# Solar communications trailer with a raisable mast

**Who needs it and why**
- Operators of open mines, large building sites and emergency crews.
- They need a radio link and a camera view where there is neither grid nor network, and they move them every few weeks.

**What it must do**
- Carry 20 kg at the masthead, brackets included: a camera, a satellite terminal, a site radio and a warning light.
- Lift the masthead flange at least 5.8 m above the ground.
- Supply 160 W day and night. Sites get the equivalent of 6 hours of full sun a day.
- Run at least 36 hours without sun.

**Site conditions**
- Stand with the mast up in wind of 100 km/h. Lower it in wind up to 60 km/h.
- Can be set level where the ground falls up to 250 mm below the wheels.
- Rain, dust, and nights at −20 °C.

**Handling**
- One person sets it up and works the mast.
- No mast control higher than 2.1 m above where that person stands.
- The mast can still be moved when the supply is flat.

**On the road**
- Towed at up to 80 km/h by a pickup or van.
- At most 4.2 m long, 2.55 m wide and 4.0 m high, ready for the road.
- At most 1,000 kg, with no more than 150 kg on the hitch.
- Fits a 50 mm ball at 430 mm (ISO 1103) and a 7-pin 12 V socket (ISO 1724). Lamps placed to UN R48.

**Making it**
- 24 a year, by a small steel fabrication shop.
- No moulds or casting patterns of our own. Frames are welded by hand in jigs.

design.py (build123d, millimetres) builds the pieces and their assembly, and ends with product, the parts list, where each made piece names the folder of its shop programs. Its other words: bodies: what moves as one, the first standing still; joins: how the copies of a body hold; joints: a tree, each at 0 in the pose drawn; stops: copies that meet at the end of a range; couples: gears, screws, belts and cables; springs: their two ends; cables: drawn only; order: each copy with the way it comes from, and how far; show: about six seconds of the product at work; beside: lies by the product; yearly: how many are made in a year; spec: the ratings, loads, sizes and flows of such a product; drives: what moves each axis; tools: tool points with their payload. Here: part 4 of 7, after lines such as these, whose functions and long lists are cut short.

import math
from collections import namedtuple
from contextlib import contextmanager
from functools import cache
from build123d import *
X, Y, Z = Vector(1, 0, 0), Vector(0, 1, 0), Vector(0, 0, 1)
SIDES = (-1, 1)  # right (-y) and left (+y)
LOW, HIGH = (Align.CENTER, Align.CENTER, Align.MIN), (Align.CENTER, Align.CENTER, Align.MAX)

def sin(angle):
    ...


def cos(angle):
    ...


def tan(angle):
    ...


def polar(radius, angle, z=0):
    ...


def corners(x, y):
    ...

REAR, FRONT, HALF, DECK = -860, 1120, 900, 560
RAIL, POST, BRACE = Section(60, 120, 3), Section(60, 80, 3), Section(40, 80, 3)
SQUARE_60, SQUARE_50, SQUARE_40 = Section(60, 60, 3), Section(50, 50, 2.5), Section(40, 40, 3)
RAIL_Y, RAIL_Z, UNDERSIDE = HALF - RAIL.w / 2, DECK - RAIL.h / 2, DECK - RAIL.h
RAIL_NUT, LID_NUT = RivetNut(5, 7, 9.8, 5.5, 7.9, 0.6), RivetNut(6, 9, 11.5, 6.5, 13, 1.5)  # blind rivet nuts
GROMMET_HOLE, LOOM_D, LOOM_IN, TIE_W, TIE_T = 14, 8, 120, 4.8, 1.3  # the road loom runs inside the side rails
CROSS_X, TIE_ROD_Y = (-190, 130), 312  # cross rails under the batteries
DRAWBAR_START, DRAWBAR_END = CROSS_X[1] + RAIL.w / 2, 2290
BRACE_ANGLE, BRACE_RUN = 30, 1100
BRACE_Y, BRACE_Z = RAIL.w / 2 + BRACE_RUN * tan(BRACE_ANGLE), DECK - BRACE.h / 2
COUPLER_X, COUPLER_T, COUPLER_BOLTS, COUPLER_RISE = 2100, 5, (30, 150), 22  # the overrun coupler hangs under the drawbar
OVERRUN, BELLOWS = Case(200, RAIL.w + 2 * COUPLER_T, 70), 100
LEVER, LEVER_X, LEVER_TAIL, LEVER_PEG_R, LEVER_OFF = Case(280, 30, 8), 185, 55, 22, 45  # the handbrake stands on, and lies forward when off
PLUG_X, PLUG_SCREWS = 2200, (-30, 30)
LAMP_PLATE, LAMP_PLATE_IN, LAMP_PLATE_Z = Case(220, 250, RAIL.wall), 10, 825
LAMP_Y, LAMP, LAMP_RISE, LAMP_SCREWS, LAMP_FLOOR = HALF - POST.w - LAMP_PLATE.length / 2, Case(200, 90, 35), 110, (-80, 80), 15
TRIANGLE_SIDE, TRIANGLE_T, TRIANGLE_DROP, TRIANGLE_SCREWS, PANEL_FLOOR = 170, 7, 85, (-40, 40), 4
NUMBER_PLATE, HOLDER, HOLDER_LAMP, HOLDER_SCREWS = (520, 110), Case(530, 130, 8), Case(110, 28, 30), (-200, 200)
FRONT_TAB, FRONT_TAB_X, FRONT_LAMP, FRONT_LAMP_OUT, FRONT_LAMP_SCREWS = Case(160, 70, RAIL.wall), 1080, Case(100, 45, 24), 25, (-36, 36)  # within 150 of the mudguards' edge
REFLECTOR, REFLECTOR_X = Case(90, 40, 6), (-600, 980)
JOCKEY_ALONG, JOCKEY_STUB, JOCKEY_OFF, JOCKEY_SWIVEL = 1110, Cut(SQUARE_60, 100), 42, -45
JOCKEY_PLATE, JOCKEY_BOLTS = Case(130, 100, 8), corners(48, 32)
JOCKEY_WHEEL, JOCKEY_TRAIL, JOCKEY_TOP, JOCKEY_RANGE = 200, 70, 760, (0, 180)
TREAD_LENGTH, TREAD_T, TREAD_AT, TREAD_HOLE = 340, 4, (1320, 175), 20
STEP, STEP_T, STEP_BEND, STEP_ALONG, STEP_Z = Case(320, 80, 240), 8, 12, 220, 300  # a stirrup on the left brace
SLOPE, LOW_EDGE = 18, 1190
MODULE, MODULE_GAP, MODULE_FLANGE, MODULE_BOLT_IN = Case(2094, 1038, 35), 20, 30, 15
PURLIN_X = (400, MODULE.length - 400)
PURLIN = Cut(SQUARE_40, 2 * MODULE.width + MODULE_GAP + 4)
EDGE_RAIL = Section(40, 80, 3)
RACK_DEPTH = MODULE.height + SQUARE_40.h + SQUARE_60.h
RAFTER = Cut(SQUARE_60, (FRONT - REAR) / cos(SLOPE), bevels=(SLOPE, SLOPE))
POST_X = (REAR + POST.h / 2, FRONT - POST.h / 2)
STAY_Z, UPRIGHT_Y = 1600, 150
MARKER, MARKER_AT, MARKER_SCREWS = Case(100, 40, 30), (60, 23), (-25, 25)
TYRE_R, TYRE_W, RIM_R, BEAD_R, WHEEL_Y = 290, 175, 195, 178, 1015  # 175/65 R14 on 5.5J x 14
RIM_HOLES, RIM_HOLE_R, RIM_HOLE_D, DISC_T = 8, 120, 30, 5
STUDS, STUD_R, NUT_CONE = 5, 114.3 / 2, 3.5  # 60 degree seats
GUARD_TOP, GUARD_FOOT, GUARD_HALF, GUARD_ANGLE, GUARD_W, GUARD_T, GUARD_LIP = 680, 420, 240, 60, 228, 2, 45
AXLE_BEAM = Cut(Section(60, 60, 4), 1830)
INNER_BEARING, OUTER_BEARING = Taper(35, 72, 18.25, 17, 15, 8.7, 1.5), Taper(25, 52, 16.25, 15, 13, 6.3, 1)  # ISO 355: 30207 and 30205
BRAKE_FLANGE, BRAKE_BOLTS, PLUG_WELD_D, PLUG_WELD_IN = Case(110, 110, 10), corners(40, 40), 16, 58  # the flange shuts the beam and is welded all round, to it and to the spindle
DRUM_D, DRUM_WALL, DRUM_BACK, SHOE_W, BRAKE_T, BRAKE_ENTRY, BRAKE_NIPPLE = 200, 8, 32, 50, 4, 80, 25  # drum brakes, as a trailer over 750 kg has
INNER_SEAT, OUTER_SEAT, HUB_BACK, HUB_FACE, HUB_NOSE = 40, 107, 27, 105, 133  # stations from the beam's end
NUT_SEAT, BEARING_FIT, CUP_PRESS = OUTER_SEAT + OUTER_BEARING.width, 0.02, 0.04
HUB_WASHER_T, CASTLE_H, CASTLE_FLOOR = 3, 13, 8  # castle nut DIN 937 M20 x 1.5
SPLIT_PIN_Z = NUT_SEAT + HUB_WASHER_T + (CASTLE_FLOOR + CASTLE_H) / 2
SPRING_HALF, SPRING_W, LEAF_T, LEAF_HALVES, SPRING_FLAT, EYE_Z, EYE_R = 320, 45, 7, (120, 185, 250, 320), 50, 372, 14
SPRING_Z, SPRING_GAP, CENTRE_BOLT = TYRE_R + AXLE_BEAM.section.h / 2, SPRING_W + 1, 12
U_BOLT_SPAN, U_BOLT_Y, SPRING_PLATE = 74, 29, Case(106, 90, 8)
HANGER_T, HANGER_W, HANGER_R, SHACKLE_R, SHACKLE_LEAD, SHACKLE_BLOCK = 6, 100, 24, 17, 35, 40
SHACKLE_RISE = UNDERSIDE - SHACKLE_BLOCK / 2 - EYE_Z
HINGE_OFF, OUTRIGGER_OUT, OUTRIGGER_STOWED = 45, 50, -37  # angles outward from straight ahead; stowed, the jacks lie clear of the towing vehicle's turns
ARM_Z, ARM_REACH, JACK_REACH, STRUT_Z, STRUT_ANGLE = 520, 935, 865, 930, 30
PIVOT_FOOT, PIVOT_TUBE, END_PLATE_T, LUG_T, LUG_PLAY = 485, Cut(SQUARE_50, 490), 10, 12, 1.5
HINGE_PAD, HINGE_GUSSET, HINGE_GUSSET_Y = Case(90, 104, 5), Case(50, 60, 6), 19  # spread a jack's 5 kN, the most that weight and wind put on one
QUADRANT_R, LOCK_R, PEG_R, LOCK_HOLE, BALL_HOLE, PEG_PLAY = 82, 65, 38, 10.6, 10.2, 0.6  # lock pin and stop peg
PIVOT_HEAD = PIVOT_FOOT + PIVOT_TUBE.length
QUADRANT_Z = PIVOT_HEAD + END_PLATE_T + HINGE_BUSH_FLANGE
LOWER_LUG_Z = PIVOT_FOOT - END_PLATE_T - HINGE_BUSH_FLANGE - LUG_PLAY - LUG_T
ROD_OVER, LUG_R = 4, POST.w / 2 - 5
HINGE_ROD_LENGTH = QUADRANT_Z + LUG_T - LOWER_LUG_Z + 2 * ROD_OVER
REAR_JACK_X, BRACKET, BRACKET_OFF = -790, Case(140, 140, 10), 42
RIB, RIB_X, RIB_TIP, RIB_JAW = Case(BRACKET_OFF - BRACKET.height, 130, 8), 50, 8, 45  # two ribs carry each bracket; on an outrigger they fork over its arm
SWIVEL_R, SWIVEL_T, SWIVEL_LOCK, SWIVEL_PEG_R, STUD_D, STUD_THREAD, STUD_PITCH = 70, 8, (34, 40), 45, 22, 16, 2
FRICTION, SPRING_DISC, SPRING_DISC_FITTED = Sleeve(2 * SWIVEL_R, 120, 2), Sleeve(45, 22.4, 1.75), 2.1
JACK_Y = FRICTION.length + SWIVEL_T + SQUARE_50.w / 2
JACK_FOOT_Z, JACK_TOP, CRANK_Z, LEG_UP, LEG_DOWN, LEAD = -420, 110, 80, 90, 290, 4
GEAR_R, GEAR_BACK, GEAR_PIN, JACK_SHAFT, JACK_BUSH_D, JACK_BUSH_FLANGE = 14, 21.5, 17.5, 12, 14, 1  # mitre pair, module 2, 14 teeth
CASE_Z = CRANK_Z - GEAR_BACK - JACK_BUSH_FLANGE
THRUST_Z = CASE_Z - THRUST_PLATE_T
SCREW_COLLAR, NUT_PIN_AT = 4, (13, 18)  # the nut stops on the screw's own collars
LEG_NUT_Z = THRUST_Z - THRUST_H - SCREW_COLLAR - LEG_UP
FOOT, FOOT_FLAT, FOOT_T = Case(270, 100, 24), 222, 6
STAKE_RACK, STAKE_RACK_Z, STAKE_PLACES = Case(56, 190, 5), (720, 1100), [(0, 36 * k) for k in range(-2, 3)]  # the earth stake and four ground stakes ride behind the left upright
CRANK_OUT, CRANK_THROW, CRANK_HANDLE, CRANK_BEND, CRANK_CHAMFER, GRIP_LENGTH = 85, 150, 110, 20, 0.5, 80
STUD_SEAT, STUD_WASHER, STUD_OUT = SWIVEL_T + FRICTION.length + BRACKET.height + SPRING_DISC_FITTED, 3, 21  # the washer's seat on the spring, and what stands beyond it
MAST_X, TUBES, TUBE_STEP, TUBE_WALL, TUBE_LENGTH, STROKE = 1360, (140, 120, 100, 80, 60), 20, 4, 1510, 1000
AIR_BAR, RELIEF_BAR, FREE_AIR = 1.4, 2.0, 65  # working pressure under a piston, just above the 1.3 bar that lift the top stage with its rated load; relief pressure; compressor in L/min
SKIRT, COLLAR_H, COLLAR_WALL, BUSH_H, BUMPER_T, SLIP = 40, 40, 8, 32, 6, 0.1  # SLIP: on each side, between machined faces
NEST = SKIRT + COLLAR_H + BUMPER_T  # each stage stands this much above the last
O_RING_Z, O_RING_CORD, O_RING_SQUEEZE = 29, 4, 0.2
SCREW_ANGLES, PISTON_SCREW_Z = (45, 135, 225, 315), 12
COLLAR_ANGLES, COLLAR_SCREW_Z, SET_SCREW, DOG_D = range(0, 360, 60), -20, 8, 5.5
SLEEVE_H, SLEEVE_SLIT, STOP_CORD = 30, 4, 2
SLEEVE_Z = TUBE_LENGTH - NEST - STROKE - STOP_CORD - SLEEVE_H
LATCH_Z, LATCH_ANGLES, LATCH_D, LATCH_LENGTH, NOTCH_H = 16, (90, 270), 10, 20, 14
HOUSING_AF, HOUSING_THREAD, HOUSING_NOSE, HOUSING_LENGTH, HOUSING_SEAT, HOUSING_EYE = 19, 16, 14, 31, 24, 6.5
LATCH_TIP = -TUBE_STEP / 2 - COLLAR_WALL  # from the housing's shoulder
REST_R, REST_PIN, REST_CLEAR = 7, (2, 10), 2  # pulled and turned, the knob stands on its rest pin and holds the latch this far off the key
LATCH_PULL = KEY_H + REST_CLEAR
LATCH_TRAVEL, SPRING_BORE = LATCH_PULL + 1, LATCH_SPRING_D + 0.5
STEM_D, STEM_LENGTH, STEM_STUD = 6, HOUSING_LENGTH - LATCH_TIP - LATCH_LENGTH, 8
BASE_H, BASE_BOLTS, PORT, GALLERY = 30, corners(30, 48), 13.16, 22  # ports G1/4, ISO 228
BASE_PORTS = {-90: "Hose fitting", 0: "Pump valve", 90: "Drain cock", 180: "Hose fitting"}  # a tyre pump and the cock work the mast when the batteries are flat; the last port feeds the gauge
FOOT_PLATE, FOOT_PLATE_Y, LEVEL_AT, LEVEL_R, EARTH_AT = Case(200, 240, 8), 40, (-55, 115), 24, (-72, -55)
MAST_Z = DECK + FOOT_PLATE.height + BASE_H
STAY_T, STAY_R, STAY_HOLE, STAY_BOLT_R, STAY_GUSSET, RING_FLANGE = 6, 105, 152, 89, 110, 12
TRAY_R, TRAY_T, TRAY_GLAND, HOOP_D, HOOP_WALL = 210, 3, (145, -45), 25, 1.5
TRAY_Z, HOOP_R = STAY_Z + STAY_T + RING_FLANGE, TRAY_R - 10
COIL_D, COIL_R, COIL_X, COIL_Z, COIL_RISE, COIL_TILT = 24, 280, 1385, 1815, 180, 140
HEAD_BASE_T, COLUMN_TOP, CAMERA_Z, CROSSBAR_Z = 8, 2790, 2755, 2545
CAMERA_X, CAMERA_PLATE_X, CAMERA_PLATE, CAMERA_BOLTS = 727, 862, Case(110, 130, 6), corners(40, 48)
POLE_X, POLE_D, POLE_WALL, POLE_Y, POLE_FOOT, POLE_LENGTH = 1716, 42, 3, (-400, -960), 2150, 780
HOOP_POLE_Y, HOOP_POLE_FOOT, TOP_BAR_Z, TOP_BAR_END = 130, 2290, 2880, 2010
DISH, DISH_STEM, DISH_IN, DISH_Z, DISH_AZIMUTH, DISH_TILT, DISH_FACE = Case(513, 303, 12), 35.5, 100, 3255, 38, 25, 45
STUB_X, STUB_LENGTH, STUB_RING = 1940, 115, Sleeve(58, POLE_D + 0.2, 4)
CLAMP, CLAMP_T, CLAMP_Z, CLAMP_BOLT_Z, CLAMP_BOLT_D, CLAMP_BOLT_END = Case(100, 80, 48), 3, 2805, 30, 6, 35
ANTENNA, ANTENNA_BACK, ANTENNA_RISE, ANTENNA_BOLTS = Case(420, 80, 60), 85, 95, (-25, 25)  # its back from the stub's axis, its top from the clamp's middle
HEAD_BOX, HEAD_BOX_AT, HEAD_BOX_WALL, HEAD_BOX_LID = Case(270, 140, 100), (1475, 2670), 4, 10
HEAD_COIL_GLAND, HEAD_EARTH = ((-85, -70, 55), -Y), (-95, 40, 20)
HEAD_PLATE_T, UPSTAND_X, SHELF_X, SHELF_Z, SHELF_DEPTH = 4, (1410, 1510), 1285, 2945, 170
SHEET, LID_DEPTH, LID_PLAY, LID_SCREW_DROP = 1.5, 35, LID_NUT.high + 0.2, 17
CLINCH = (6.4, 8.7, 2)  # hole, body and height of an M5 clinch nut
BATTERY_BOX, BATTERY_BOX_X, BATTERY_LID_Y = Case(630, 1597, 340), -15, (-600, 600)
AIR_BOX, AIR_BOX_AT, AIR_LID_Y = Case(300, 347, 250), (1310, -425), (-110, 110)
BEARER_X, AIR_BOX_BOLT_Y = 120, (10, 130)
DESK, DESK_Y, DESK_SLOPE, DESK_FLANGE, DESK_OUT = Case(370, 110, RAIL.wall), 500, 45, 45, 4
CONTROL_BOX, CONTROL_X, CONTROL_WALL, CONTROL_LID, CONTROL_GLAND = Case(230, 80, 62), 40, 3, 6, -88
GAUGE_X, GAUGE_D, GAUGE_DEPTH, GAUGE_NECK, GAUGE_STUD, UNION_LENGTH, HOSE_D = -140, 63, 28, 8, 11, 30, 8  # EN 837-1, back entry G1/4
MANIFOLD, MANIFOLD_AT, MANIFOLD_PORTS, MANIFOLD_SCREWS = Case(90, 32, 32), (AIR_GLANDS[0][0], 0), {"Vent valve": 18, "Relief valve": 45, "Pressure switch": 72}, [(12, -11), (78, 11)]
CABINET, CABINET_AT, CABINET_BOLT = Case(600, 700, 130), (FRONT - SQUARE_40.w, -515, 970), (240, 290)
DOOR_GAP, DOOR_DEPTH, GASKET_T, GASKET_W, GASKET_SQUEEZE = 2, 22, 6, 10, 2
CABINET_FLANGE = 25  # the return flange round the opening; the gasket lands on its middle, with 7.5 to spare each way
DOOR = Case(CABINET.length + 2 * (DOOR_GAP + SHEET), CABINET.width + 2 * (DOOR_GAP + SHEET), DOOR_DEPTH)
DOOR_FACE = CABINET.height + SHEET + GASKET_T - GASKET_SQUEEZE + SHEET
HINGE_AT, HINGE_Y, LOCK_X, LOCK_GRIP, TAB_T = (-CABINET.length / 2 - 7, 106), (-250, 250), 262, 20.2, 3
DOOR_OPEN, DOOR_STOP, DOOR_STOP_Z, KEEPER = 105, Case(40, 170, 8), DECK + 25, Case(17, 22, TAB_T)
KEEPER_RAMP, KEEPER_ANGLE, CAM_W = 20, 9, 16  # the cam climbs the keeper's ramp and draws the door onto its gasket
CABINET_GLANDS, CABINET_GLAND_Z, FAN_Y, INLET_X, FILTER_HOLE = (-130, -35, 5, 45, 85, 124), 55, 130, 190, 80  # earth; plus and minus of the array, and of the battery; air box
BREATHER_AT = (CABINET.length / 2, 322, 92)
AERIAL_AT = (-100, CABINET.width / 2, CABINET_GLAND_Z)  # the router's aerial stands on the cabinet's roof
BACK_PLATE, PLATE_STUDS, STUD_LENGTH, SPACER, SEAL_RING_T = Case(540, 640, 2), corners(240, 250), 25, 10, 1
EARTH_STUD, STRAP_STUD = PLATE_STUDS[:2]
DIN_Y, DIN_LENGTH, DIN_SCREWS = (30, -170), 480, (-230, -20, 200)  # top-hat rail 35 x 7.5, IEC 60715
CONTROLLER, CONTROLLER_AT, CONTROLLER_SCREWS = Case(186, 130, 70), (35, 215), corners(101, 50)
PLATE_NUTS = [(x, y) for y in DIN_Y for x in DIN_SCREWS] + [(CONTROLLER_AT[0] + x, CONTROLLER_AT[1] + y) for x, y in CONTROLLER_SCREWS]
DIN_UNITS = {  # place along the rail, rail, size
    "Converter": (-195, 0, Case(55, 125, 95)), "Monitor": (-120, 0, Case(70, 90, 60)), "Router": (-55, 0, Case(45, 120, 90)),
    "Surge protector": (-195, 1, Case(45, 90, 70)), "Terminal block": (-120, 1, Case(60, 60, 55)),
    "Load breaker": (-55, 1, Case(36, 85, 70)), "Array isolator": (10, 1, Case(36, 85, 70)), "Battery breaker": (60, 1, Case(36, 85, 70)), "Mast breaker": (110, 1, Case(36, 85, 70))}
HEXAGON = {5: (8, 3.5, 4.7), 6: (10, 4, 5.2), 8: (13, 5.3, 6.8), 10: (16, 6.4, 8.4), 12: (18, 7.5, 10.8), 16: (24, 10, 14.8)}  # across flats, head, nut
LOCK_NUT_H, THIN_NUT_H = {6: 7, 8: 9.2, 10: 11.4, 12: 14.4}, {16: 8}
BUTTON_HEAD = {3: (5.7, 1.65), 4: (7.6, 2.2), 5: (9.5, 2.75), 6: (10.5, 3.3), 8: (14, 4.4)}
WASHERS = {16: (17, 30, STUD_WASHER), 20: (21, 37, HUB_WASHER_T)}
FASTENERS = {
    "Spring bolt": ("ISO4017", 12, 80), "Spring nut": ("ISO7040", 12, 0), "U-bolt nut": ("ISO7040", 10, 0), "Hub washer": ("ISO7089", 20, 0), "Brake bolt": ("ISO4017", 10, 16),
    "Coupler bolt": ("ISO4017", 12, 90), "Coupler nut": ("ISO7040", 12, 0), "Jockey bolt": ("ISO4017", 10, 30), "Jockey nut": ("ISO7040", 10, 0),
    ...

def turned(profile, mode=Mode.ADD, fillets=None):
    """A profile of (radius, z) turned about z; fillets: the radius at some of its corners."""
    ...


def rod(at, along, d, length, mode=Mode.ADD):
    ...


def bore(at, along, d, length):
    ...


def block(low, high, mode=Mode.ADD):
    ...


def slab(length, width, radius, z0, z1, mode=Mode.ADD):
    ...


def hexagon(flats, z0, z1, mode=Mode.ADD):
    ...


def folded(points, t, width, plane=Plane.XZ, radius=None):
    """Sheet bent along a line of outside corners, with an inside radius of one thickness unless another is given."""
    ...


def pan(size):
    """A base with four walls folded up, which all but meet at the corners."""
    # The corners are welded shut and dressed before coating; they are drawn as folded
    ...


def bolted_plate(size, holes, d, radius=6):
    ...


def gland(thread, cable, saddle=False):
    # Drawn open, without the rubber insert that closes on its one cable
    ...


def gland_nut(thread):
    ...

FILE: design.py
def make_gland():
    return gland(20, 13)


def make_gland_nut():
    return gland_nut(20)


def make_coil_gland():
    return gland(32, COIL_D + 1, saddle=True)

def make_coil_gland_nut():
    return gland_nut(32)


def make_cabinet():
    x, y = CABINET.length / 2, CABINET.width / 2
    low, high = CABINET_GLAND_Z - FILTER_HOLE / 2, CABINET_GLAND_Z + FILTER_HOLE / 2
    with BuildPart() as cabinet:
        pan(CABINET)
        for at in corners(*CABINET_BOLT):
            bore(at, Z, 9, SHEET)
        for along in CABINET_GLANDS:
            bore((along, -y, CABINET_GLAND_Z), Y, 20.2, SHEET)
        bore((-x, DIN_Y[1], CABINET_GLAND_Z), X, 32.3, SHEET)
        bore(BREATHER_AT, -X, 20.2, SHEET)
        bore(AERIAL_AT, -Y, 20.2, SHEET)
        block((INLET_X - FILTER_HOLE / 2, -y, low), (INLET_X + FILTER_HOLE / 2, SHEET - y, high), Mode.SUBTRACT)
        block((-x, FAN_Y - FILTER_HOLE / 2, low), (SHEET - x, FAN_Y + FILTER_HOLE / 2, high), Mode.SUBTRACT)
    return cabinet.part


def make_cabinet_door():
    with BuildPart() as door:
        pan(DOOR)
        with BuildSketch():  # double-D hole for a 19 mm cam lock
            with Locations((LOCK_X, 0)):
                Circle(19.2 / 2)
                Rectangle(20, 16.2, mode=Mode.INTERSECT)
        extrude(amount=SHEET, mode=Mode.SUBTRACT)
    return door.part


def cabinet_rim(width, t, outer_r, inner_r):
    """A frame that wide, centred on the cabinet's flange."""
    length, across = CABINET.length - CABINET_FLANGE, CABINET.width - CABINET_FLANGE
    slab(length + width, across + width, outer_r, 0, t)
    slab(length - width, across - width, inner_r, 0, t, Mode.SUBTRACT)


def make_cabinet_flange():
    """Welded all round to the walls' edges, and dressed flat."""
    with BuildPart() as flange:
        cabinet_rim(CABINET_FLANGE, SHEET, SHEET, 4)
    return flange.part


def make_door_gasket():
    with BuildPart() as gasket:
        cabinet_rim(GASKET_W, GASKET_T, GASKET_W + 5, 5)
    return gasket.part


def make_door_stop():
    with BuildPart() as tab:
        slab(DOOR_STOP.length, DOOR_STOP.width, 10, 0, DOOR_STOP.height)
    return tab.part


def make_lock_keeper():
    with BuildPart() as tab:
        folded([(-CAM_W / 2 - KEEPER_RAMP, KEEPER_RAMP * tan(KEEPER_ANGLE)), (-CAM_W / 2, 0), (KEEPER.width - CAM_W / 2, 0)], TAB_T, KEEPER.length, Plane.YZ)
    return tab.part


@cache
def make_hinge_pin():
    wall = -CABINET.length / 2 - HINGE_AT[0]
    with BuildPart() as half:
        rod((0, -30, 0), Y, 12, 30)
        rod((0, 0, 0), Y, 7, 20)
        block((wall - 3.5, -30, -22), (wall, 0, -1))
    return half.part


@cache
def make_hinge_socket():
    lip = -DOOR.length / 2 - HINGE_AT[0]
    with BuildPart() as half:
        rod((0, 0, 0), Y, 12, 30)
        block((lip - 3, 0, 0), (lip, 30, 24))
        bore((0, 0, 0), Y, 7.2, 22)
    return half.part


def make_lock_barrel():
    with BuildPart() as barrel:
        rod((0, 0, -20), Z, 19, 20)
        Box(20, 16, 20, align=HIGH, mode=Mode.INTERSECT)
        Cone(11.5, 10.5, 2.5, align=LOW)
        bore((0, 0, -20), Z, 13.1, 23)
    return barrel.part


def make_lock_plug():
    with BuildPart() as plug:
        rod((0, 0, -LOCK_GRIP), Z, 13, LOCK_GRIP + 2.5)
        block((-3.5, -3.5, -LOCK_GRIP - 1.8), (3.5, 3.5, -LOCK_GRIP))
        block((-3.7, -1, -10), (3.7, 1, 3), Mode.SUBTRACT)
        bore((0, 0, -LOCK_GRIP - 2), Z, 5, 10)
    return plug.part


def make_lock_cam():
    with BuildPart() as cam:
        block((-CAM_W / 2, -CAM_W / 2, -2), (30, CAM_W / 2, 0))
        block((-3.55, -3.55, -2), (3.55, 3.55, 0), Mode.SUBTRACT)
    return cam.part


def make_lock_nut():
    with BuildPart() as nut:
        hexagon(22, 0, 3)
        bore((0, 0, 0), Z, 19, 3)
    return nut.part


def filter_case(depth):
    """A louvred front, and a body with two barbs that snap behind the wall."""
    half = FILTER_HOLE / 2 - 0.2
    slab(FILTER_HOLE + 12, FILTER_HOLE + 12, 5, 0, 8)
    slab(2 * half, 2 * half, 2, -depth, 0)
    with BuildSketch(Plane.XZ) as barbs:
        Polygon((-half - 0.8, -SHEET), (-half, -SHEET - 5), (half, -SHEET - 5), (half + 0.8, -SHEET), align=None)
    extrude(barbs.sketch, amount=10, both=True)
    slab(2 * half - 3, 2 * half - 3, 1, -depth, 5, Mode.SUBTRACT)
    with GridLocations(0, 11, 1, 7):
        Box(FILTER_HOLE - 10, 6, 8, align=LOW, mode=Mode.SUBTRACT)


def make_filter_fan():
    with BuildPart() as fan:
        filter_case(22)
        block((-FILTER_HOLE / 2 + 1, -4, -22), (FILTER_HOLE / 2 - 1, 4, -19))
        rod((0, 0, -22), Z, 32, 16)
        with Locations((0, 0, -11)), PolarLocations(25, 7):
            Box(22, 14, 1.5, rotation=(30, 0, 0))
    return fan.part


def make_inlet_filter():
    with BuildPart() as inlet:
        filter_case(14)
    return inlet.part


def make_breather():
    with BuildPart() as plug:
        turned([(0, -9), (9.3, -9), (10, -8.3), (10, 0), (11, 0), (11, 8), (9, 10), (0, 10)])
        hexagon(24, 0, 5)
    return plug.part


def make_aerial():
    with BuildPart() as dome:
        turned([(0, -12), (9.3, -12), (10, -11.3), (10, 0), (40, 0), (40, 12), (32, 75), (0, 75)])
        fillet(dome.faces().sort_by(Axis.Z)[-1].edges(), 15)
    return dome.part


def make_back_plate():
    with BuildPart() as plate:
        bolted_plate(BACK_PLATE, PLATE_STUDS, 10)
        for at in PLATE_NUTS:
            bore(at, Z, CLINCH[0], BACK_PLATE.height)
    return plate.part


@cache
def make_weld_stud():
    with BuildPart() as stud:
        turned([(0, 0), (4, 0), (4, STUD_LENGTH - 0.8), (3.2, STUD_LENGTH), (0, STUD_LENGTH)])
    return stud.part


@cache
def make_bonded_seal():
    # Steel ring and rubber lip are drawn as one
    with BuildPart() as seal:
        turned([(4.35, 0), (7, 0), (7, SEAL_RING_T), (4.35, SEAL_RING_T)])
    return seal.part


@cache
def make_plate_spacer():
    with BuildPart() as spacer:
        turned([(4.2, 0), (10, 0), (10, SPACER), (4.2, SPACER)])
    return spacer.part


@cache
def make_din_rail():
    with BuildPart() as rail:
        with BuildSketch(Plane.YZ):
            Polygon((0, 0), (13.5, 0), (13.5, 6.5), (17.5, 6.5), (17.5, 7.5), (12.5, 7.5), (12.5, 1), (0, 1), align=None)
            mirror(about=Plane.YZ)
        extrude(amount=DIN_LENGTH / 2, both=True)
        for x in DIN_SCREWS:
            bore((x, 0, 0), Z, 5.5, 1)
    return rail.part


def din_unit(name):
    """A stepped case whose foot snaps over the rail's flanges."""
    length, width, height = DIN_UNITS[name][2]
    with BuildPart() as unit:
        slab(length, width, 2, 4, height - 10)
        slab(length, 45, 2, height - 10, height)
        block((-length, -17.6, 6.4), (length, 17.6, 7.5), Mode.SUBTRACT)
        block((-length, -16.9, 4), (length, 16.9, 7.5), Mode.SUBTRACT)
        if "breaker" in name or "isolator" in name:
            block((-14, -4, height), (14, 6, height + 9))
    return unit.part


def make_converter():
    return din_unit("Converter")


def make_monitor():
    return din_unit("Monitor")


def make_router():
    return din_unit("Router")


def make_surge_protector():
    return din_unit("Surge protector")


def make_terminal_block():
    return din_unit("Terminal block")


def make_load_breaker():
    return din_unit("Load breaker")


def make_array_isolator():
    return din_unit("Array isolator")


def make_battery_breaker():
    return din_unit("Battery breaker")


def make_mast_breaker():
    return din_unit("Mast breaker")


def make_charge_controller():
    with BuildPart() as controller:
        slab(CONTROLLER.length + 32, CONTROLLER.width - 10, 5, 0, 3)
        slab(CONTROLLER.length, CONTROLLER.width, 6, 3, CONTROLLER.height)
        with Locations((0, 12, CONTROLLER.height - 14)), GridLocations(16, 0, 10, 1):  # cooling ribs
            Box(10, CONTROLLER.width - 24, 14, align=LOW, mode=Mode.SUBTRACT)
        for at in CONTROLLER_SCREWS:
            bore(at, Z, 5.5, 3)
    return controller.part


@cache
def make_fastener(standard, d, length):
    """Screws hang from z = 0; nuts and washers stand on it."""
    with BuildPart() as part:
        if standard in ("ISO4017", "ISO4762", "ISO7380", "ROD"):
            turned([(0, -length), (d / 2 - 0.1 * d, -length), (d / 2, 0.1 * d - length), (d / 2, 0), (0, 0)])
        if standard == "ISO4017":
            hexagon(HEXAGON[d][0], 0, HEXAGON[d][1])
        elif standard == "ISO4762":
            Cylinder(HEXAGON[d][0] / 2, d, align=LOW)
            hexagon(d - 1, d / 2, d, Mode.SUBTRACT)
        elif standard == "ISO7380":
            across, high = BUTTON_HEAD[d]
            turned([(0, 0), (across / 2, 0), (across / 2, 0.15 * high), (0.43 * across, 0.45 * high), (0.21 * across, high), (0, high)])
            hexagon(0.33 * across, 0.35 * high, high, Mode.SUBTRACT)
        elif standard in ("ISO4032", "ISO7040"):
            hexagon(HEXAGON[d][0], 0, HEXAGON[d][2])
            if standard == "ISO7040":
                with Locations((0, 0, HEXAGON[d][2])):
                    Cone(0.47 * HEXAGON[d][0], 0.4 * HEXAGON[d][0], LOCK_NUT_H[d] - HEXAGON[d][2], align=LOW)
            bore((0, 0, 0), Z, d, 2 * d)
        elif standard == "ISO4035":
            hexagon(HEXAGON[d][0], 0, THIN_NUT_H[d])
            bore((0, 0, 0), Z, d, THIN_NUT_H[d])
        elif standard == "ISO7089":
            inside, outside, t = WASHERS[d]
            turned([(inside / 2, 0), (outside / 2, 0), (outside / 2, t), (inside / 2, t)])
        elif standard == "CLINCH":
            hole, body, high = CLINCH
            turned([(d / 2, -0.9), (hole / 2, -0.9), (hole / 2, 0), (body / 2, 0), (body / 2, high), (d / 2, high)])
        elif standard == "STANDOFF":
            turned([(d / 2, 0), (2.1, 0), (2.1, length), (d / 2, length)])
    return part.part


# ================================================================ where the pieces go, in the order of assembly
AT, BODIES, JOINS, ORDER = {}, {"frame": []}, [], []
JOINTS, STOPS, COUPLES, SPRINGS, DRIVES = [], [], [], [], []
BENCHES = [ORDER]
HAND = {-1: "right", 1: "left"}


def frame(at, x=X, z=Z):
    return Plane(at, x_dir=x, z_dir=z).location


def facing(at, z):
    return frame(at, Y if abs(z.X) > 0.99 else X - z * z.X, z)


def xyz(vector):
    return [round(v, 4) + 0.0 for v in Vector(vector)]


def point(place, at=(0, 0, 0)):
    return (place * Pos(at)).position


def heading(place, way=Z):
    return point(place, way) - place.position


def put(name, body, place):
    """One more copy of a piece on a body; gives the copy's name."""
    AT.setdefault(name, []).append(place)
    BODIES.setdefault(body, []).append(f"{name}-{len(AT[name])}")
    return BODIES[body][-1]


def join(copy, **joined):
    for kind, others in joined.items():
        JOINS.extend([copy, other, kind] for other in ([others] if isinstance(others, str) else others))


def step(copies, way, travel, then=(), **words):
    """then: further moves on the way out."""
    moves = {"path": [xyz(move) for move in (way * travel, *then)]} if then else {"from": xyz(way), "travel": travel}
    BENCHES[-1].append({"put": list(copies), **moves, **words})


def fit(name, body, place, way=Z, travel=40, path=(), **joined):
    """A copy that comes in along its own axis `way`, or along a path of moves, and what it is joined to."""
    copy = put(name, body, place)
    join(copy, **joined)
    if path:
        BENCHES[-1].append({"put": [copy], "path": [xyz(heading(place, move)) for move in path]})
    else:
        step([copy], heading(place, way), travel)
    return copy


def tie_on(name, body, places, member):
    for place in places:
        copy = put(name, body, place)
        join(copy, tie=member)
        BENCHES[-1].append({"put": [copy], "in_place": "tied"})


def fasten(name, body, places, travel=None, then=(), **joined):
    """Like screws, nuts or washers that go in side by side."""
    copies = [put(name, body, place) for place in places]
    for copy in copies:
        join(copy, **joined)
    step(copies, heading(places[0]), travel or FASTENERS.get(name, (0, 0, 0))[2] + 20, then)
    return copies


@contextmanager
def built_aside(name, way, travel, **words):
    BENCHES.append([])
    yield
    ORDER.append({"group": name, "steps": BENCHES.pop()})
    step([f"@{name}"], way, travel, **words)


def joint(name, kind, on, moves, place, axis=Z, **words):
    JOINTS.append({"name": name, "type": kind, "on": on, "moves": moves, "at": xyz(place.position), "axis": xyz(heading(place, axis)), **words})


def stops(name, ends, *pairs):
    STOPS.extend({"joint": name, "at": end, "between": list(pair)} for end, pair in zip(ends, pairs))


def drive(name, by, rated, peak, speed, brake=False):
    DRIVES.append({"joint": name, "by": list(by), "rated": rated, "peak": peak, "speed": speed, "brake": brake})


def fit_gland(body, place, size="Gland", wall=SHEET):
    fit(size, body, place)
    if wall:
        fit(f"{size} nut", body, place * frame((0, 0, -wall), X, -Z), travel=10)


ARRAY = Location((REAR, 0, LOW_EDGE), (0, -SLOPE, 0))
BRACES = {s: frame((FRONT, s * BRACE_Y, BRACE_Z), polar(1, -s * BRACE_ANGLE), -s * Z) for s in SIDES}
JOCKEY = BRACES[-1] * Pos(JOCKEY_ALONG, -BRACE.w / 2 - JOCKEY_STUB.length - JOCKEY_PLATE.height - JOCKEY_OFF, -BRACE_Z)
OUTRIGGERS = {s: Location((FRONT + HINGE_OFF, s * RAIL_Y, 0), (0, 0, s * OUTRIGGER_OUT)) for s in SIDES}
REAR_JACKS = {s: frame((REAR_JACK_X, s * (HALF + BRACKET_OFF), ARM_Z), s * X) for s in SIDES}
FRONT_JACKS = {s: OUTRIGGERS[s] * frame((JACK_REACH, s * (SQUARE_50.w / 2 + BRACKET_OFF), ARM_Z), s * X) for s in SIDES}
FOOT_PLACE, STAY_PLACE = Pos(MAST_X, 0, DECK), Pos(MAST_X, 0, STAY_Z)
BATTERY_PLACE, AIR_PLACE, CABINET_PLACE = Pos(BATTERY_BOX_X, 0, DECK), Pos(*AIR_BOX_AT, DECK), frame(CABINET_AT, -Y, -X)
PLATE_PLACE = CABINET_PLACE * Pos(0, 0, SHEET + SPACER + BACK_PLATE.height)
MANIFOLD_PLACE = AIR_PLACE * frame((*MANIFOLD_AT, SHEET + MANIFOLD.height / 2), Y)
HEAD_BOX_PLACE = frame((HEAD_BOX_AT[0], -SQUARE_60.w / 2 - HEAD_PLATE_T, HEAD_BOX_AT[1]), X, -Y)
CAMERA_PLACE, DISH_PLACE = Pos(CAMERA_X, 0, CAMERA_Z), Location((POLE_X, POLE_Y[0], DISH_Z), (0, 0, DISH_AZIMUTH))
STUB_PLACE = Pos(STUB_X, HOOP_POLE_Y, CLAMP_Z)
ANTENNA_PLACE = STUB_PLACE * frame((ANTENNA_BACK, 0, ANTENNA_RISE), Z, X)
DESK_PLACE = frame((FRONT + DESK_OUT, DESK_Y, STAY_Z + DESK.height), Y, Vector(sin(DESK_SLOPE), 0, cos(DESK_SLOPE))) * Pos(0, -DESK.width / 2, 0)
CONTROL_PLACE, UNION_PLACE = DESK_PLACE * Pos(CONTROL_X, 0, RAIL_NUT.high), DESK_PLACE * frame((GAUGE_X, 0, -DESK.height), X, -Z)
LAMP_PLATES = {s: frame((REAR + LAMP_PLATE_IN, s * LAMP_Y, LAMP_PLATE_Z), -Y, -X) for s in SIDES}  # their rear faces
FRONT_TABS = {s: frame((FRONT_TAB_X, s * (HALF + FRONT_TAB.length / 2), RAIL_Z), s * Y, X) for s in SIDES}  # their front faces
MARKERS = {s: frame(point(ARRAY, (MODULE.length - MARKER_AT[0], s * (PURLIN.length / 2 + EDGE_RAIL.wall), MARKER_AT[1] - MODULE.height - SQUARE_40.h - EDGE_RAIL.wall)), X, s * Y)
           for s in SIDES}  # on the edge rails' outer faces
LOOM_X = (FRONT - RAIL.w / 2 - LOOM_IN, REAR + RAIL.w / 2 + LOOM_IN)
COUPLER_PLACE, RACK_PLACE = Pos(COUPLER_X, 0, UNDERSIDE), Pos(FRONT - SQUARE_60.w - STAKE_RACK.length / 2, UPRIGHT_Y, 0)
LEVER_PLACE = COUPLER_PLACE * Pos(LEVER_X, (OVERRUN.width + LEVER.height + 1) / 2, -OVERRUN.height / 2)
EARTH_BOLT = FOOT_PLACE * Pos(*EARTH_AT, FOOT_PLATE.height)
LUGS = {"bond": EARTH_BOLT * Rot(0, 0, 180), "stake": EARTH_BOLT * Location((0, 0, 2), (0, 0, 135)), "head": HEAD_BOX_PLACE * frame(HEAD_EARTH, -Y), "plate": PLATE_PLACE * Pos(*EARTH_STUD),
        "strap": PLATE_PLACE * frame(STRAP_STUD, -Y), "door": CABINET_PLACE * frame((*STRAP_STUD, DOOR_FACE - SHEET), -Y, -Z)}
HEAD = f"stage {len(TUBES) - 1}"


def door_stop_x():
    """Where the open door's face meets the outer edge of its stop."""
    along, out = polar(1, -90 - DOOR_OPEN), polar(1, 180 - DOOR_OPEN)
    face = point(CABINET_PLACE, (HINGE_AT[0], 0, HINGE_AT[1])) + out * (DOOR_FACE - HINGE_AT[1])
    return face.X + along.X * (-RAIL.w / 2 - DOOR_STOP.height - face.Y) / along.Y


def weld_jack_bracket(body, place, rib, member):
    ribs = [fit(rib, body, place * frame((k * RIB_X + RIB.height / 2, -BRACKET.height, 0), -Y, -X), -X, 60, weld=member) for k in SIDES]
    fit("Jack bracket", body, place * frame((0, 0, 0), X, -Y), -Z, weld=ribs)


def weld_chassis():
    rear = fit("Rear rail", "frame", frame((REAR + RAIL.w / 2, RAIL_Y, RAIL_Z), -Y), travel=150)
    side = {s: fit("Side rail", "frame", frame(((REAR + RAIL.w / 2, 0, FRONT - RAIL.w / 2)[s + 1], s * RAIL_Y, RAIL_Z), -s * X), travel=150, weld=rear) for s in SIDES}
    cross = [fit("Cross rail", "frame", frame((x, RAIL.w - HALF, RAIL_Z), Y), travel=150, weld=side.values()) for x in CROSS_X]
    drawbar = fit("Drawbar", "frame", Pos(DRAWBAR_START, 0, RAIL_Z), travel=150, weld=cross[1])
    for x in COUPLER_BOLTS:
        fit("Coupler sleeve", "frame", COUPLER_PLACE * facing((x, -RAIL.w / 2, COUPLER_RISE), Y), travel=RAIL.w + 10, weld=drawbar)
    fit("Door stop", "frame", frame((door_stop_x() + DOOR_STOP.length / 2, -RAIL.w / 2, DOOR_STOP_Z), X, -Y), weld=drawbar)
    front, brace, posts, uprights, rafters = {}, {}, {}, {}, []
    for s in SIDES:
        front[s] = fit("Front rail", "frame", frame((FRONT - RAIL.w / 2, s * RAIL_Y, RAIL_Z), -s * Y, -s * Z), travel=150, weld=[side[s], drawbar])
        brace[s] = fit("Drawbar brace", "frame", BRACES[s], travel=150, weld=[front[s], drawbar])
        bearers = [fit(name, "frame", frame((AIR_BOX_AT[0] + k * BEARER_X, s * RAIL.w / 2, DECK - SQUARE_40.h / 2), s * Y, -s * Z), weld=[drawbar, brace[s]])
                   for name, k in zip(("Long bearer", "Short bearer"), SIDES)]
    fit("Tread plate", "frame", Pos(*TREAD_AT, DECK), weld=[*bearers, brace[1]])
    fit("Stirrup", "frame", BRACES[1] * frame((STEP_ALONG, -(BRACE.w + STEP.width) / 2, BRACE_Z - STEP_Z), X, -Z), Y, weld=brace[1])
    stub = fit("Jockey stub", "frame", BRACES[-1] * frame((JOCKEY_ALONG, -BRACE.w / 2, 0), -Y), X, weld=brace[-1])
    fit("Jockey plate", "frame", JOCKEY * frame((0, JOCKEY_OFF, BRACE_Z), X, Y), -Z, weld=stub)
    fit("Foot plate", "frame", FOOT_PLACE, weld=drawbar)
    for s in SIDES:
        posts[s] = [fit(name, "frame", frame((x, s * RAIL_Y, DECK), Z, X), X, weld=[side[s], end]) for name, x, end in zip(("Rear post", "Front post"), POST_X, (rear, front[s]))]
        uprights[s] = fit("Upright", "frame", frame((FRONT - SQUARE_60.w / 2, s * UPRIGHT_Y, DECK), Z, X), X, weld=front[s])
    tie = fit("Tie beam", "frame", frame((FRONT - SQUARE_60.w / 2, RAIL.w - HALF, STAY_Z - SQUARE_60.h / 2), Y), travel=200, weld=[posts[s][1] for s in SIDES] + list(uprights.values()))
    for z in STAKE_RACK_Z:
        fit("Stake rack", "frame", RACK_PLACE * Pos(0, 0, z - STAKE_RACK.height), -X, weld=uprights[1])
    stay = fit("Stay plate", "frame", STAY_PLACE, weld=tie)
    fit("Control desk", "frame", DESK_PLACE * frame((0, 0, 0), X, -Z), -Z, weld=tie)
    for s in SIDES:
        fit("Stay gusset", "frame", frame((FRONT, s * UPRIGHT_Y + STAY_T / 2, STAY_Z), X, -Y), X, 120, weld=[stay, tie, uprights[s]])
        fit("Cabinet rail", "frame", frame((FRONT - SQUARE_40.w / 2, RAIL.w - HALF, CABINET_AT[2] + s * CABINET_BOLT[1]), Y), -Y, 80, weld=[posts[-1][1], uprights[-1]])
    depth = RACK_DEPTH - SQUARE_60.h / 2
    for s in SIDES:
        place = ARRAY * Pos(-depth * tan(SLOPE), s * RAIL_Y, -depth)
        rafters.append(fit("Rafter", "frame", place, weld=posts[s]))
        for along, out in ((0, -X), (RAFTER.length, X)):
            fit("Rafter cap", "frame", frame(point(place, (along, 0, 0)), Y, out), weld=rafters[-1])
    purlins = [fit("Purlin", "frame", ARRAY * frame((x, -PURLIN.length / 2, -MODULE.height - SQUARE_40.h / 2), Y), weld=rafters) for x in PURLIN_X]
    for s in SIDES:
        corner = (MODULE.length * (s + 1) / 2, s * (PURLIN.length / 2 + EDGE_RAIL.wall), -MODULE.height - SQUARE_40.h - EDGE_RAIL.wall)
        fit("Edge rail", "frame", ARRAY * frame(corner, -s * X), -Y, weld=purlins)
        back = fit("Mudguard back", "frame", frame((0, s * HALF, GUARD_TOP), s * X, s * Y), weld=side[s])
        guard = fit("Mudguard", "frame", frame((0, s * (HALF + GUARD_T + GUARD_W / 2), GUARD_TOP), X, -Z), -Z, weld=back)
        fit("Mudguard lip", "frame", frame((0, s * (HALF + GUARD_T + GUARD_W), GUARD_TOP), s * X, s * Y), weld=guard)
        for y in (SPRING_GAP / 2 + HANGER_T, -SPRING_GAP / 2):
            fit("Spring hanger", "frame", frame((SPRING_HALF, s * RAIL_Y + y, EYE_Z), X, -Y), -Y, weld=side[s])
        fit("Shackle block", "frame", frame((SHACKLE_LEAD - SPRING_HALF, s * RAIL_Y - SPRING_W / 2, EYE_Z + SHACKLE_RISE), Y), -Z, weld=side[s])
        weld_jack_bracket("frame", REAR_JACKS[s], "Rail rib", side[s])
        fit("Lamp plate", "frame", LAMP_PLATES[s] * Pos(0, 0, -LAMP_PLATE.height), weld=posts[s][0])
        fit("Front lamp tab", "frame", FRONT_TABS[s] * Pos(0, 0, -FRONT_TAB.height), X, weld=side[s])
        pad = fit("Hinge pad", "frame", frame((FRONT, s * (RAIL_Y + LUG_R + 2 - HINGE_PAD.length / 2), RAIL_Z), Y, X), weld=front[s])
        for name, z, to in (("Lower lug", LOWER_LUG_Z, pad), ("Quadrant", QUADRANT_Z, posts[s][1])):
            lug = fit(name, "frame", frame((FRONT + HINGE_OFF, s * RAIL_Y, z + LUG_T * (1 - s) / 2), X, s * Z), X, weld=to)
        for k in SIDES:
            fit("Hinge gusset", "frame", frame((FRONT, s * RAIL_Y + k * HINGE_GUSSET_Y + HINGE_GUSSET.height / 2, QUADRANT_Z + LUG_T), X, -Y), X, 60, weld=[lug, posts[s][1]])


def hang_axle():
    # The springs give 51 more at 3 g, of 67 to the rail, and the shackles swing on bushes and sleeves; here the axle is one body with the frame
    pack, springs = LEAF_T * len(LEAF_HALVES), {}
    with built_aside("axle", -Z, 200):
        beam = fit("Axle beam", "frame", frame((0, -AXLE_BEAM.length / 2, TYRE_R), Y))
        ends = {s: frame((0, s * AXLE_BEAM.length / 2, TYRE_R), X, s * Y) for s in SIDES}
        for s in SIDES:
            flange = fit("Brake flange", "frame", ends[s], weld=beam)
            fit("Spindle", "frame", ends[s], travel=100, weld=[flange, beam])
        for s in SIDES:
            seat = Pos(0, s * RAIL_Y, SPRING_Z)
            springs[s] = fit("Leaf spring", "frame", seat)
            fit("Spring plate", "frame", seat * Pos(0, 0, pack))
            for k in SIDES:
                fit("U-bolt", "frame", seat * Pos(0, k * U_BOLT_Y, 0), -Z, 130)
            fasten("U-bolt nut", "frame", [seat * Pos(x, y, pack + SPRING_PLATE.height) for x, y in corners(U_BOLT_SPAN / 2, U_BOLT_Y)])
    for s in SIDES:
        eyes = [Vector(x, s * RAIL_Y, z) for x, z in ((SPRING_HALF, EYE_Z), (-SPRING_HALF, EYE_Z), (SHACKLE_LEAD - SPRING_HALF, EYE_Z + SHACKLE_RISE))]
        fit("Shackle sleeve", "frame", facing(eyes[2] - Y * s * SPRING_GAP / 2, s * Y), travel=SPRING_GAP + 10)
        for k in SIDES:
            fit("Shackle", "frame", frame((eyes[1] + eyes[2]) / 2 + Y * k * SPRING_GAP / 2, eyes[2] - eyes[1], k * Y), travel=20)
        for name, k in (("Spring bolt", -s), ("Spring nut", s)):
            fasten(name, "frame", [facing(eye + Y * k * (SPRING_GAP / 2 + HANGER_T), k * Y) for eye in eyes])
    for s in SIDES:
        end, wheel, out = ends[s], f"{HAND[s]} wheel", s * Y
        inner, outer = end * frame((0, 0, INNER_SEAT + INNER_BEARING.width), X, -Z), end * Pos(0, 0, OUTER_SEAT)
        fit(f"{HAND[s].title()} brake", "frame", end, travel=170)
        fasten("Brake bolt", "frame", [end * Pos(x, y, BRAKE_FLANGE.height + BRAKE_T) for x, y in BRAKE_BOLTS], 100)
        with built_aside(f"{HAND[s]} hub", out, 140):
            hub = fit("Hub", wheel, end)
            cup = put("Inner cup", wheel, inner)
            step([cup, put("Inner cone", "frame", inner)], -out, 40)
            join(cup, press=hub)
            fit("Hub seal", wheel, end * Pos(0, 0, HUB_BACK), -Z, press=hub)
        cup = put("Outer cup", wheel, outer)
        step([cup, put("Outer cone", "frame", outer)], out, 50)
        join(cup, press=hub)
        fit("Hub washer", "frame", end * Pos(0, 0, NUT_SEAT))
        fit("Castle nut", "frame", end * Pos(0, 0, NUT_SEAT + HUB_WASHER_T))
        fit("Split pin", "frame", end * Pos(0, 0, SPLIT_PIN_Z), X)
        fit("Hub cap", wheel, end * Pos(0, 0, HUB_NOSE), press=hub)
        middle = frame((0, s * WHEEL_Y, TYRE_R), X, out)
        step([put("Rim", wheel, middle), put("Tyre", wheel, middle)], out, 250)
        fasten("Wheel nut", wheel, [end * Pos(polar(STUD_R, 360 / STUDS * k, HUB_FACE + DISC_T)) for k in range(STUDS)], 30)
        joint(wheel, "hinge", "frame", wheel, Pos(middle.position), Y)


def screw_on(name, face, holes, member, screw="Panel screw", floor=PANEL_FLOOR):
    """A piece that stands on rivet nuts in a member's face."""
    fasten("Rivet nut", "frame", [face * Pos(x, y, 0) for x, y in holes], stake=member)
    fit(name, "frame", face * Pos(0, 0, RAIL_NUT.high))
    fasten(screw, "frame", [face * Pos(x, y, RAIL_NUT.high + floor) for x, y in holes], 70)


def fit_road_lights():
    def row(screws):
        return [(x, 0) for x in screws]

    screw_on("Number plate holder", frame((REAR, 0, RAIL_Z), -Y, -X), row(HOLDER_SCREWS), "Rear rail-1")
    for k, s in enumerate(SIDES, 1):
        screw_on("Tail lamp", LAMP_PLATES[s] * Pos(0, LAMP_RISE, 0), row(LAMP_SCREWS), f"Lamp plate-{k}", "Lamp screw", LAMP_FLOOR)
        screw_on("Rear triangle", LAMP_PLATES[s] * Pos(0, -TRIANGLE_DROP, 0), row(TRIANGLE_SCREWS), f"Lamp plate-{k}")
        screw_on("Front lamp", FRONT_TABS[s] * Pos(FRONT_LAMP_OUT, 0, 0), row(FRONT_LAMP_SCREWS), f"Front lamp tab-{k}", "Lamp screw", LAMP_FLOOR)
        screw_on("Marker lamp", MARKERS[s], row(MARKER_SCREWS), f"Edge rail-{k}", "Lamp screw", LAMP_FLOOR)
        fasten("Side reflector", "frame", [facing((x, s * HALF, RAIL_Z), s * Y) for x in REFLECTOR_X], glue=f"Side rail-{k}")
        fasten("Rail grommet", "frame", [facing((x, s * (HALF - RAIL.w), RAIL_Z), -s * Y) for x in LOOM_X], snap=f"Side rail-{k}")

def fit_road_gear():
    fit("Drawbar plug", "frame", frame((DRAWBAR_END, 0, RAIL_Z), Y, X), press="Drawbar-1")
    coupler, lever = put("Coupler", "frame", COUPLER_PLACE), put("Handbrake", "handbrake", LEVER_PLACE)
    step([coupler, lever], X, 220)
    for name, s in (("Coupler bolt", -1), ("Coupler nut", 1)):
        fasten(name, "frame", [COUPLER_PLACE * facing((x, s * OVERRUN.width / 2, COUPLER_RISE), s * Y) for x in COUPLER_BOLTS])
    joint("handbrake", "hinge", "frame", "handbrake", LEVER_PLACE, Y, range=[0, LEVER_OFF], holds_by=[lever, coupler])
    stops("handbrake", (0, LEVER_OFF), (lever, coupler), (lever, coupler))
    fasten("Rivet nut", "frame", [Pos(PLUG_X + x, 0, DECK) for x in PLUG_SCREWS], stake="Drawbar-1")
    fit("Road plug", "frame", Pos(PLUG_X, 0, DECK + RAIL_NUT.high))
    fasten("Plug screw", "frame", [Pos(PLUG_X + x, 0, DECK + RAIL_NUT.high + 4) for x in PLUG_SCREWS])
    fork, crank = JOCKEY * Rot(0, 0, JOCKEY_SWIVEL), JOCKEY * Pos(0, 0, JOCKEY_TOP)
    axle = fork * frame((JOCKEY_TRAIL, 0, JOCKEY_WHEEL / 2), X, Y)
    post, leg, screw = put("Jockey post", "frame", JOCKEY), put("Jockey fork", "jockey fork", fork), put("Jockey crank", "jockey crank", crank)
    step([post, leg, screw, put("Jockey wheel", "jockey wheel", axle), put("Jockey tyre", "jockey wheel", axle)], heading(JOCKEY, -Y), 60)
    for name, y, out in (("Jockey bolt", JOCKEY_OFF - 6, -Y), ("Jockey nut", JOCKEY_OFF + JOCKEY_PLATE.height, Y)):
        fasten(name, "frame", [JOCKEY * facing((x, y, BRACE_Z + z), out) for x, z in JOCKEY_BOLTS])
    joint("jockey", "turn-slide", "frame", "jockey fork", JOCKEY * Pos(0, 0, BRACE_Z), range={"slide": list(JOCKEY_RANGE), "turn": [-180, 180]})
    joint("jockey wheel", "hinge", "jockey fork", "jockey wheel", axle)
    joint("jockey crank", "hinge", "frame", "jockey crank", crank, range=[-360 * end / LEAD for end in JOCKEY_RANGE[::-1]], holds_by=[screw, leg])
    stops("jockey.slide", JOCKEY_RANGE, (leg, screw), (leg, post))
    COUPLES.append({"follows": "jockey.slide", "drive": "jockey crank", "ratio": -LEAD / 360, "between": [leg, screw], "unit": True})


def fit_outrigger(s):
    arm, place = f"{HAND[s]} outrigger", OUTRIGGERS[s]
    with built_aside(arm, X, 150):
        tube = fit("Pivot tube", arm, place * frame((0, 0, PIVOT_FOOT), Z, X))
        heel = fit("Heel plate", arm, place * Pos(0, 0, PIVOT_FOOT - END_PLATE_T), -Z, weld=tube)
        lock = fit("Lock plate", arm, place * Pos(0, 0, PIVOT_HEAD), weld=tube)
        beam = fit("Outrigger arm", arm, place * Pos(SQUARE_50.w / 2, 0, ARM_Z), X, weld=tube)
        fit("Outrigger strut", arm, place * Location((SQUARE_50.w / 2, 0, STRUT_Z), (0, STRUT_ANGLE, 0)), Y, 60, weld=[tube, beam])
        weld_jack_bracket(arm, FRONT_JACKS[s], "Arm rib", beam)
        fit("Hinge bush", arm, place * frame((0, 0, PIVOT_FOOT - END_PLATE_T), X, -Z), press=heel)
        fit("Hinge bush", arm, place * Pos(0, 0, PIVOT_HEAD + END_PLATE_T), press=lock)
        fit("Arm plug", arm, place * frame((ARM_REACH, 0, ARM_Z), Y, X), press=beam)
    foot = Pos(point(place, (0, 0, LOWER_LUG_Z - ROD_OVER)))
    bar = fit("Hinge rod", "frame", foot, travel=round(HINGE_ROD_LENGTH))
    fit("Rod pin", "frame", foot * facing((0, 0, ROD_OVER + LUG_T / 2), s * Y), travel=60, press=[bar, f"Lower lug-{SIDES.index(s) + 1}"])
    peg = fit("Swing peg", arm, place * Pos(PEG_R, 0, PIVOT_HEAD + END_PLATE_T))
    socket, pin = place * Pos(LOCK_R, 0, QUADRANT_Z + LUG_T), f"{arm} pin"
    lock_pin = fit("Swing lock pin", pin, socket)
    travel, quadrant = [OUTRIGGER_STOWED - OUTRIGGER_OUT, 0], f"Quadrant-{SIDES.index(s) + 1}"
    joint(pin, "slide", "frame", pin, socket, range=[0, 40], loose=True)
    joint(arm, "hinge", "frame", arm, place * Pos(0, 0, ARM_Z), s * Z, range=travel, after={pin: 40, f"{HAND[s]} front crank": -360 * LEG_UP / LEAD}, holds_by=[lock_pin, lock])
    stops(arm, travel, (peg, quadrant), (peg, quadrant))


def fit_jack(name, on, place, hand):
    """hand: the side, along the place's x, to which the leg swings up for the road."""
    jack, leg, screw, crank, pin = (f"{name} {part}" for part in ("jack", "leg", "screw", "crank", "jack pin"))
    axis, face = place * Pos(0, JACK_Y, 0), FRICTION.length + SWIVEL_T
    apex, shaft = axis * Pos(0, 0, CRANK_Z), axis * frame((0, -SQUARE_50.w / 2, CRANK_Z), Y)
    peg = fit("Swivel peg", on, place * facing((0, 0, -SWIVEL_PEG_R), Y))
    with built_aside(jack, heading(place, Y), 40):
        plate = fit("Swivel plate", jack, place * frame((0, FRICTION.length + SWIVEL_T * (1 + hand) / 2, 0), hand * X, -hand * Y))
        fit("Swivel stud", jack, place * facing((0, face, 0), -Y), weld=plate)
        tube = fit("Jack tube", jack, axis * frame((0, 0, JACK_FOOT_Z), Z, Y), weld=plate)
        thrust = fit("Thrust plate", jack, axis * Pos(0, 0, THRUST_Z), weld=tube)
        case = fit("Gear case", jack, axis * frame((0, 0, CASE_Z), Z, Y), X, weld=thrust)
        fit("Screw bush", jack, axis * Pos(0, 0, CASE_Z), travel=70, press=thrust)
        for k in SIDES:
            fit("Crank bush", jack, apex * frame((0, k * (GEAR_BACK + JACK_BUSH_FLANGE), 0), X, -k * Y), path=[Z * 6, Y * k * 50], press=case)
        with built_aside(leg, -Z, 600):
            inner = fit("Jack leg", leg, axis * frame((0, 0, FOOT_T - ARM_Z), Z, Y))
            fit("Jack foot", leg, axis * Pos(0, 0, -ARM_Z), -Z, weld=inner)
            nut, spindle = put("Leg nut", leg, axis * Pos(0, 0, LEG_NUT_Z)), put("Lead screw", screw, axis)
            step([nut, spindle], Z, 340)
            fit("Nut pin", leg, axis * facing((NUT_PIN_AT[0], 0, LEG_NUT_Z - NUT_PIN_AT[1]), Y), travel=50, press=[nut, inner])
            race = put("Thrust race", screw, axis * Pos(0, 0, THRUST_Z))
            step([race, put("Thrust washer", jack, axis * Pos(0, 0, THRUST_Z))], Z, 50)
            join(race, press=spindle)
        driven = fit("Screw gear", screw, apex, travel=60)
        fit("Gear pin", screw, apex * facing((0, 0, -GEAR_PIN), X), press=[driven, spindle])
        driver = fit("Crank gear", crank, apex * frame((0, 0, 0), Z, -Y), X, 50)
        handle = fit("Jack crank", crank, shaft, X, 60)
        fit("Gear pin", crank, apex * Pos(0, GEAR_PIN, 0), travel=50, press=[driver, handle])
        fit("Plug 50", jack, axis * Pos(0, 0, JACK_TOP), press=case)
        fit("Crank grip", crank, shaft * facing((CRANK_OUT + CRANK_HANDLE, 0, -CRANK_THROW), X), travel=100, press=handle)
        fit("Friction washer", jack, place * facing((0, FRICTION.length, 0), -Y), glue=plate)
    washer = place * facing((0, face - STUD_SEAT, 0), -Y)
    fit("Disc spring", jack, washer * Pos(0, 0, -SPRING_DISC_FITTED), path=[Z * (STUD_OUT + SPRING_DISC_FITTED + 1), Y * 100])
    fit("Swivel washer", jack, washer, path=[Z * (STUD_OUT + 1), Y * 100])
    for z in (STUD_WASHER, STUD_WASHER + THIN_NUT_H[STUD_THREAD]):
        fit("Swivel nut", jack, washer * Pos(0, 0, z), path=[Z * (STUD_OUT - z + 0.4), Y * 100])
    socket = place * frame((hand * SWIVEL_LOCK[0], face, SWIVEL_LOCK[1]), Z, Y)
    lock_pin = fit("Swivel lock pin", pin, socket)
    turns = [-360 * LEG_UP / LEAD, 360 * LEG_DOWN / LEAD]
    joint(pin, "slide", on, pin, socket, range=[0, 35], loose=True)
    joint(jack, "hinge", on, jack, place, -hand * Y, range=[0, 90], after={pin: 35, crank: turns[0]}, holds_by=[lock_pin, plate])
    joint(crank, "hinge", jack, crank, apex, Y, range=turns, holds_by=[spindle, nut])
    joint(screw, "hinge", jack, screw, apex, -Z)
    joint(leg, "slide", jack, leg, axis * Pos(0, 0, JACK_FOOT_Z), range=[-LEG_DOWN, LEG_UP])
    stops(jack, (0, 90), (peg, plate), (peg, plate))
    stops(leg, (-LEG_DOWN, LEG_UP), (nut, spindle), (nut, spindle))
    COUPLES.append({"follows": screw, "drive": crank, "ratio": -1, "between": [driven, driver], "unit": True})
    COUPLES.append({"follows": leg, "drive": screw, "ratio": LEAD / 360, "between": [nut, spindle], "unit": True})


def radial(place, radius, angle, z):
    return place * frame(polar(radius, angle, z), Z, polar(1, angle))


def latches(stage, pull):
    return {f"latch {stage} at {a}": pull for a in LATCH_ANGLES}


def fit_latch(latch, on, seat):
    heel = seat * Pos(0, 0, LATCH_TIP + LATCH_LENGTH)
    with built_aside(latch, heading(seat), 30):
        housing = fit("Latch housing", on, seat)
        spring = fit("Latch spring", on, heel, -Z, 50)
        pin = fit("Latch pin", latch, seat * Pos(0, 0, LATCH_TIP), -Z)
        fit("Latch stem", latch, heel, travel=STEM_LENGTH + 20)
        with built_aside(f"knob of {latch}", heading(seat), 20):
            knob = fit("Latch knob", latch, seat * Pos(0, 0, HOUSING_LENGTH))
            fit("Rest pin", latch, seat * Pos(REST_R, 0, HOUSING_LENGTH - LATCH_PULL + REST_PIN[1] / 2), -Z, press=knob)
    joint(latch, "slide", on, latch, seat, range=[0, LATCH_TRAVEL])
    SPRINGS.append({"copy": spring, "from": [on, xyz(point(seat, (0, 0, HOUSING_SEAT)))], "to": [latch, xyz(heel.position)]})
    stops(latch, (0, LATCH_TRAVEL), (knob, housing), (pin, housing))


def build_mast():
    """Each tube is slid down over the stages that nest in it, so that their seal enters its foot heel first and passes no hole at its top; its own piston then shuts them in."""
    feet = [Pos(MAST_X, 0, MAST_Z + k * NEST) for k in range(len(TUBES))]
    bodies = ["frame"] + [f"stage {k}" for k in range(1, len(TUBES))]
    with built_aside("mast", Z, TUBE_LENGTH):
        for d, foot, body in zip(TUBES[::-1], feet[::-1], bodies[::-1]):
            tube, moves = fit(f"Mast tube {d}", body, foot, travel=TUBE_LENGTH + len(TUBES) * NEST), d != TUBES[0]
            with built_aside(f"foot {d}", -Z, 60):
                plug = fit(f"Piston {d}" if moves else "Mast base", body, foot)
                if moves:
                    fit(f"Lip seal {d}", body, foot, travel=90, press=plug)
                    fit(f"Wear ring {d}", body, foot, travel=80)
                fit(f"Foot ring {d}", body, foot * Pos(0, 0, O_RING_Z))
            for a in SCREW_ANGLES:
                fit("Piston screw", body, radial(foot, d / 2, a, PISTON_SCREW_Z))
            if moves:
                stop = fit(f"Stop sleeve {d}", body, foot * Pos(0, 0, SLEEVE_Z), travel=TUBE_LENGTH + len(TUBES) * NEST, glue=tube)
                fit(f"Stop ring {d}", body, foot * Pos(0, 0, SLEEVE_Z + SLEEVE_H + STOP_CORD / 2), travel=TUBE_LENGTH + len(TUBES) * NEST, glue=stop)
    fasten("Base bolt", "frame", [FOOT_PLACE * frame((x, y, 0), X, -Z) for x, y in BASE_BOLTS])
    for a, name in BASE_PORTS.items():
        fit(name, "frame", feet[0] * facing(polar(TUBES[0] / 2, a, -BASE_H / 2), polar(1, a)))
    fit("Stay ring", "frame", STAY_PLACE * Pos(0, 0, STAY_T), travel=900)
    with built_aside("coil tray", Z, 900):
        tray = fit("Coil tray", "frame", Pos(MAST_X, 0, TRAY_Z))
        fit("Coil hoop", "frame", Pos(MAST_X, 0, TRAY_Z + TRAY_T + HOOP_D / 2), weld=tray)
        fit_gland("frame", Pos(MAST_X, 0, TRAY_Z + TRAY_T) * Pos(polar(*TRAY_GLAND)), "Coil gland", TRAY_T)
    fasten("Stay bolt", "frame", [Pos(MAST_X, 0, TRAY_Z + TRAY_T) * Pos(polar(STAY_BOLT_R, a)) for a in SCREW_ANGLES])
    for a in SCREW_ANGLES:
        fit("Stay nut", "frame", STAY_PLACE * frame(polar(STAY_BOLT_R, a), X, -Z))
    for k in range(1, len(TUBES)):
        outer, d, on, body, top = TUBES[k - 1], TUBES[k], bodies[k - 1], bodies[k], feet[k - 1] * Pos(0, 0, TUBE_LENGTH)
        over = (len(TUBES) - k) * NEST + SKIRT + 10
        bush = fit(f"Guide bush {d}", on, top, travel=over)
        collar_ = fit(f"Collar {outer}", on, top, travel=over)
        for a in COLLAR_ANGLES:
            fit("Collar screw", on, radial(top, outer / 2 + COLLAR_WALL, a, COLLAR_SCREW_Z))
        pad = fit(f"Bumper {d}", on, top * Pos(0, 0, COLLAR_H), travel=over, glue=collar_)
        joint(body, "slide", on, body, top, range=[0, STROKE], after=latches(k, LATCH_PULL))
        stops(body, (0, STROKE), (f"Collar {d}-1" if body != HEAD else "Mast cap-1", pad), (f"Stop ring {d}-1", bush))
        area = math.pi / 4 * (outer - 2 * TUBE_WALL) ** 2
        # One compressor drives all four stages. The brake is the latches at both ends of the stroke, and between them the shut valves
        drive(body, [f"Mast tube {size}-1" for size in (outer, d)], round(area * AIR_BAR / 10), round(area * RELIEF_BAR / 10), round(FREE_AIR * 1e6 / 60 / (1 + AIR_BAR) / area), brake=True)
        for a, latch in zip(LATCH_ANGLES, latches(k, 0)):
            fit_latch(latch, on, radial(top, outer / 2 + COLLAR_WALL, a, LATCH_Z))
    top = feet[-1] * Pos(0, 0, TUBE_LENGTH)
    fit("Mast cap", HEAD, top, travel=60)
    for a in COLLAR_ANGLES:
        fit("Collar screw", HEAD, radial(top, TUBES[-1] / 2 + COLLAR_WALL, a, COLLAR_SCREW_Z))
    level = FOOT_PLACE * Pos(*LEVEL_AT, FOOT_PLATE.height)
    fit("Bubble level", "frame", level)
    fasten("Level screw", "frame", [level * Pos(polar(LEVEL_R, a, 3)) for a in (90, 210, 330)])
    for lug in ("bond", "stake"):
        fit("Earth lug", "frame", LUGS[lug], travel=2 * AIR_BOX.height)
    fit("Earth bolt", "frame", LUGS["stake"] * Pos(0, 0, 2), travel=2 * AIR_BOX.height)
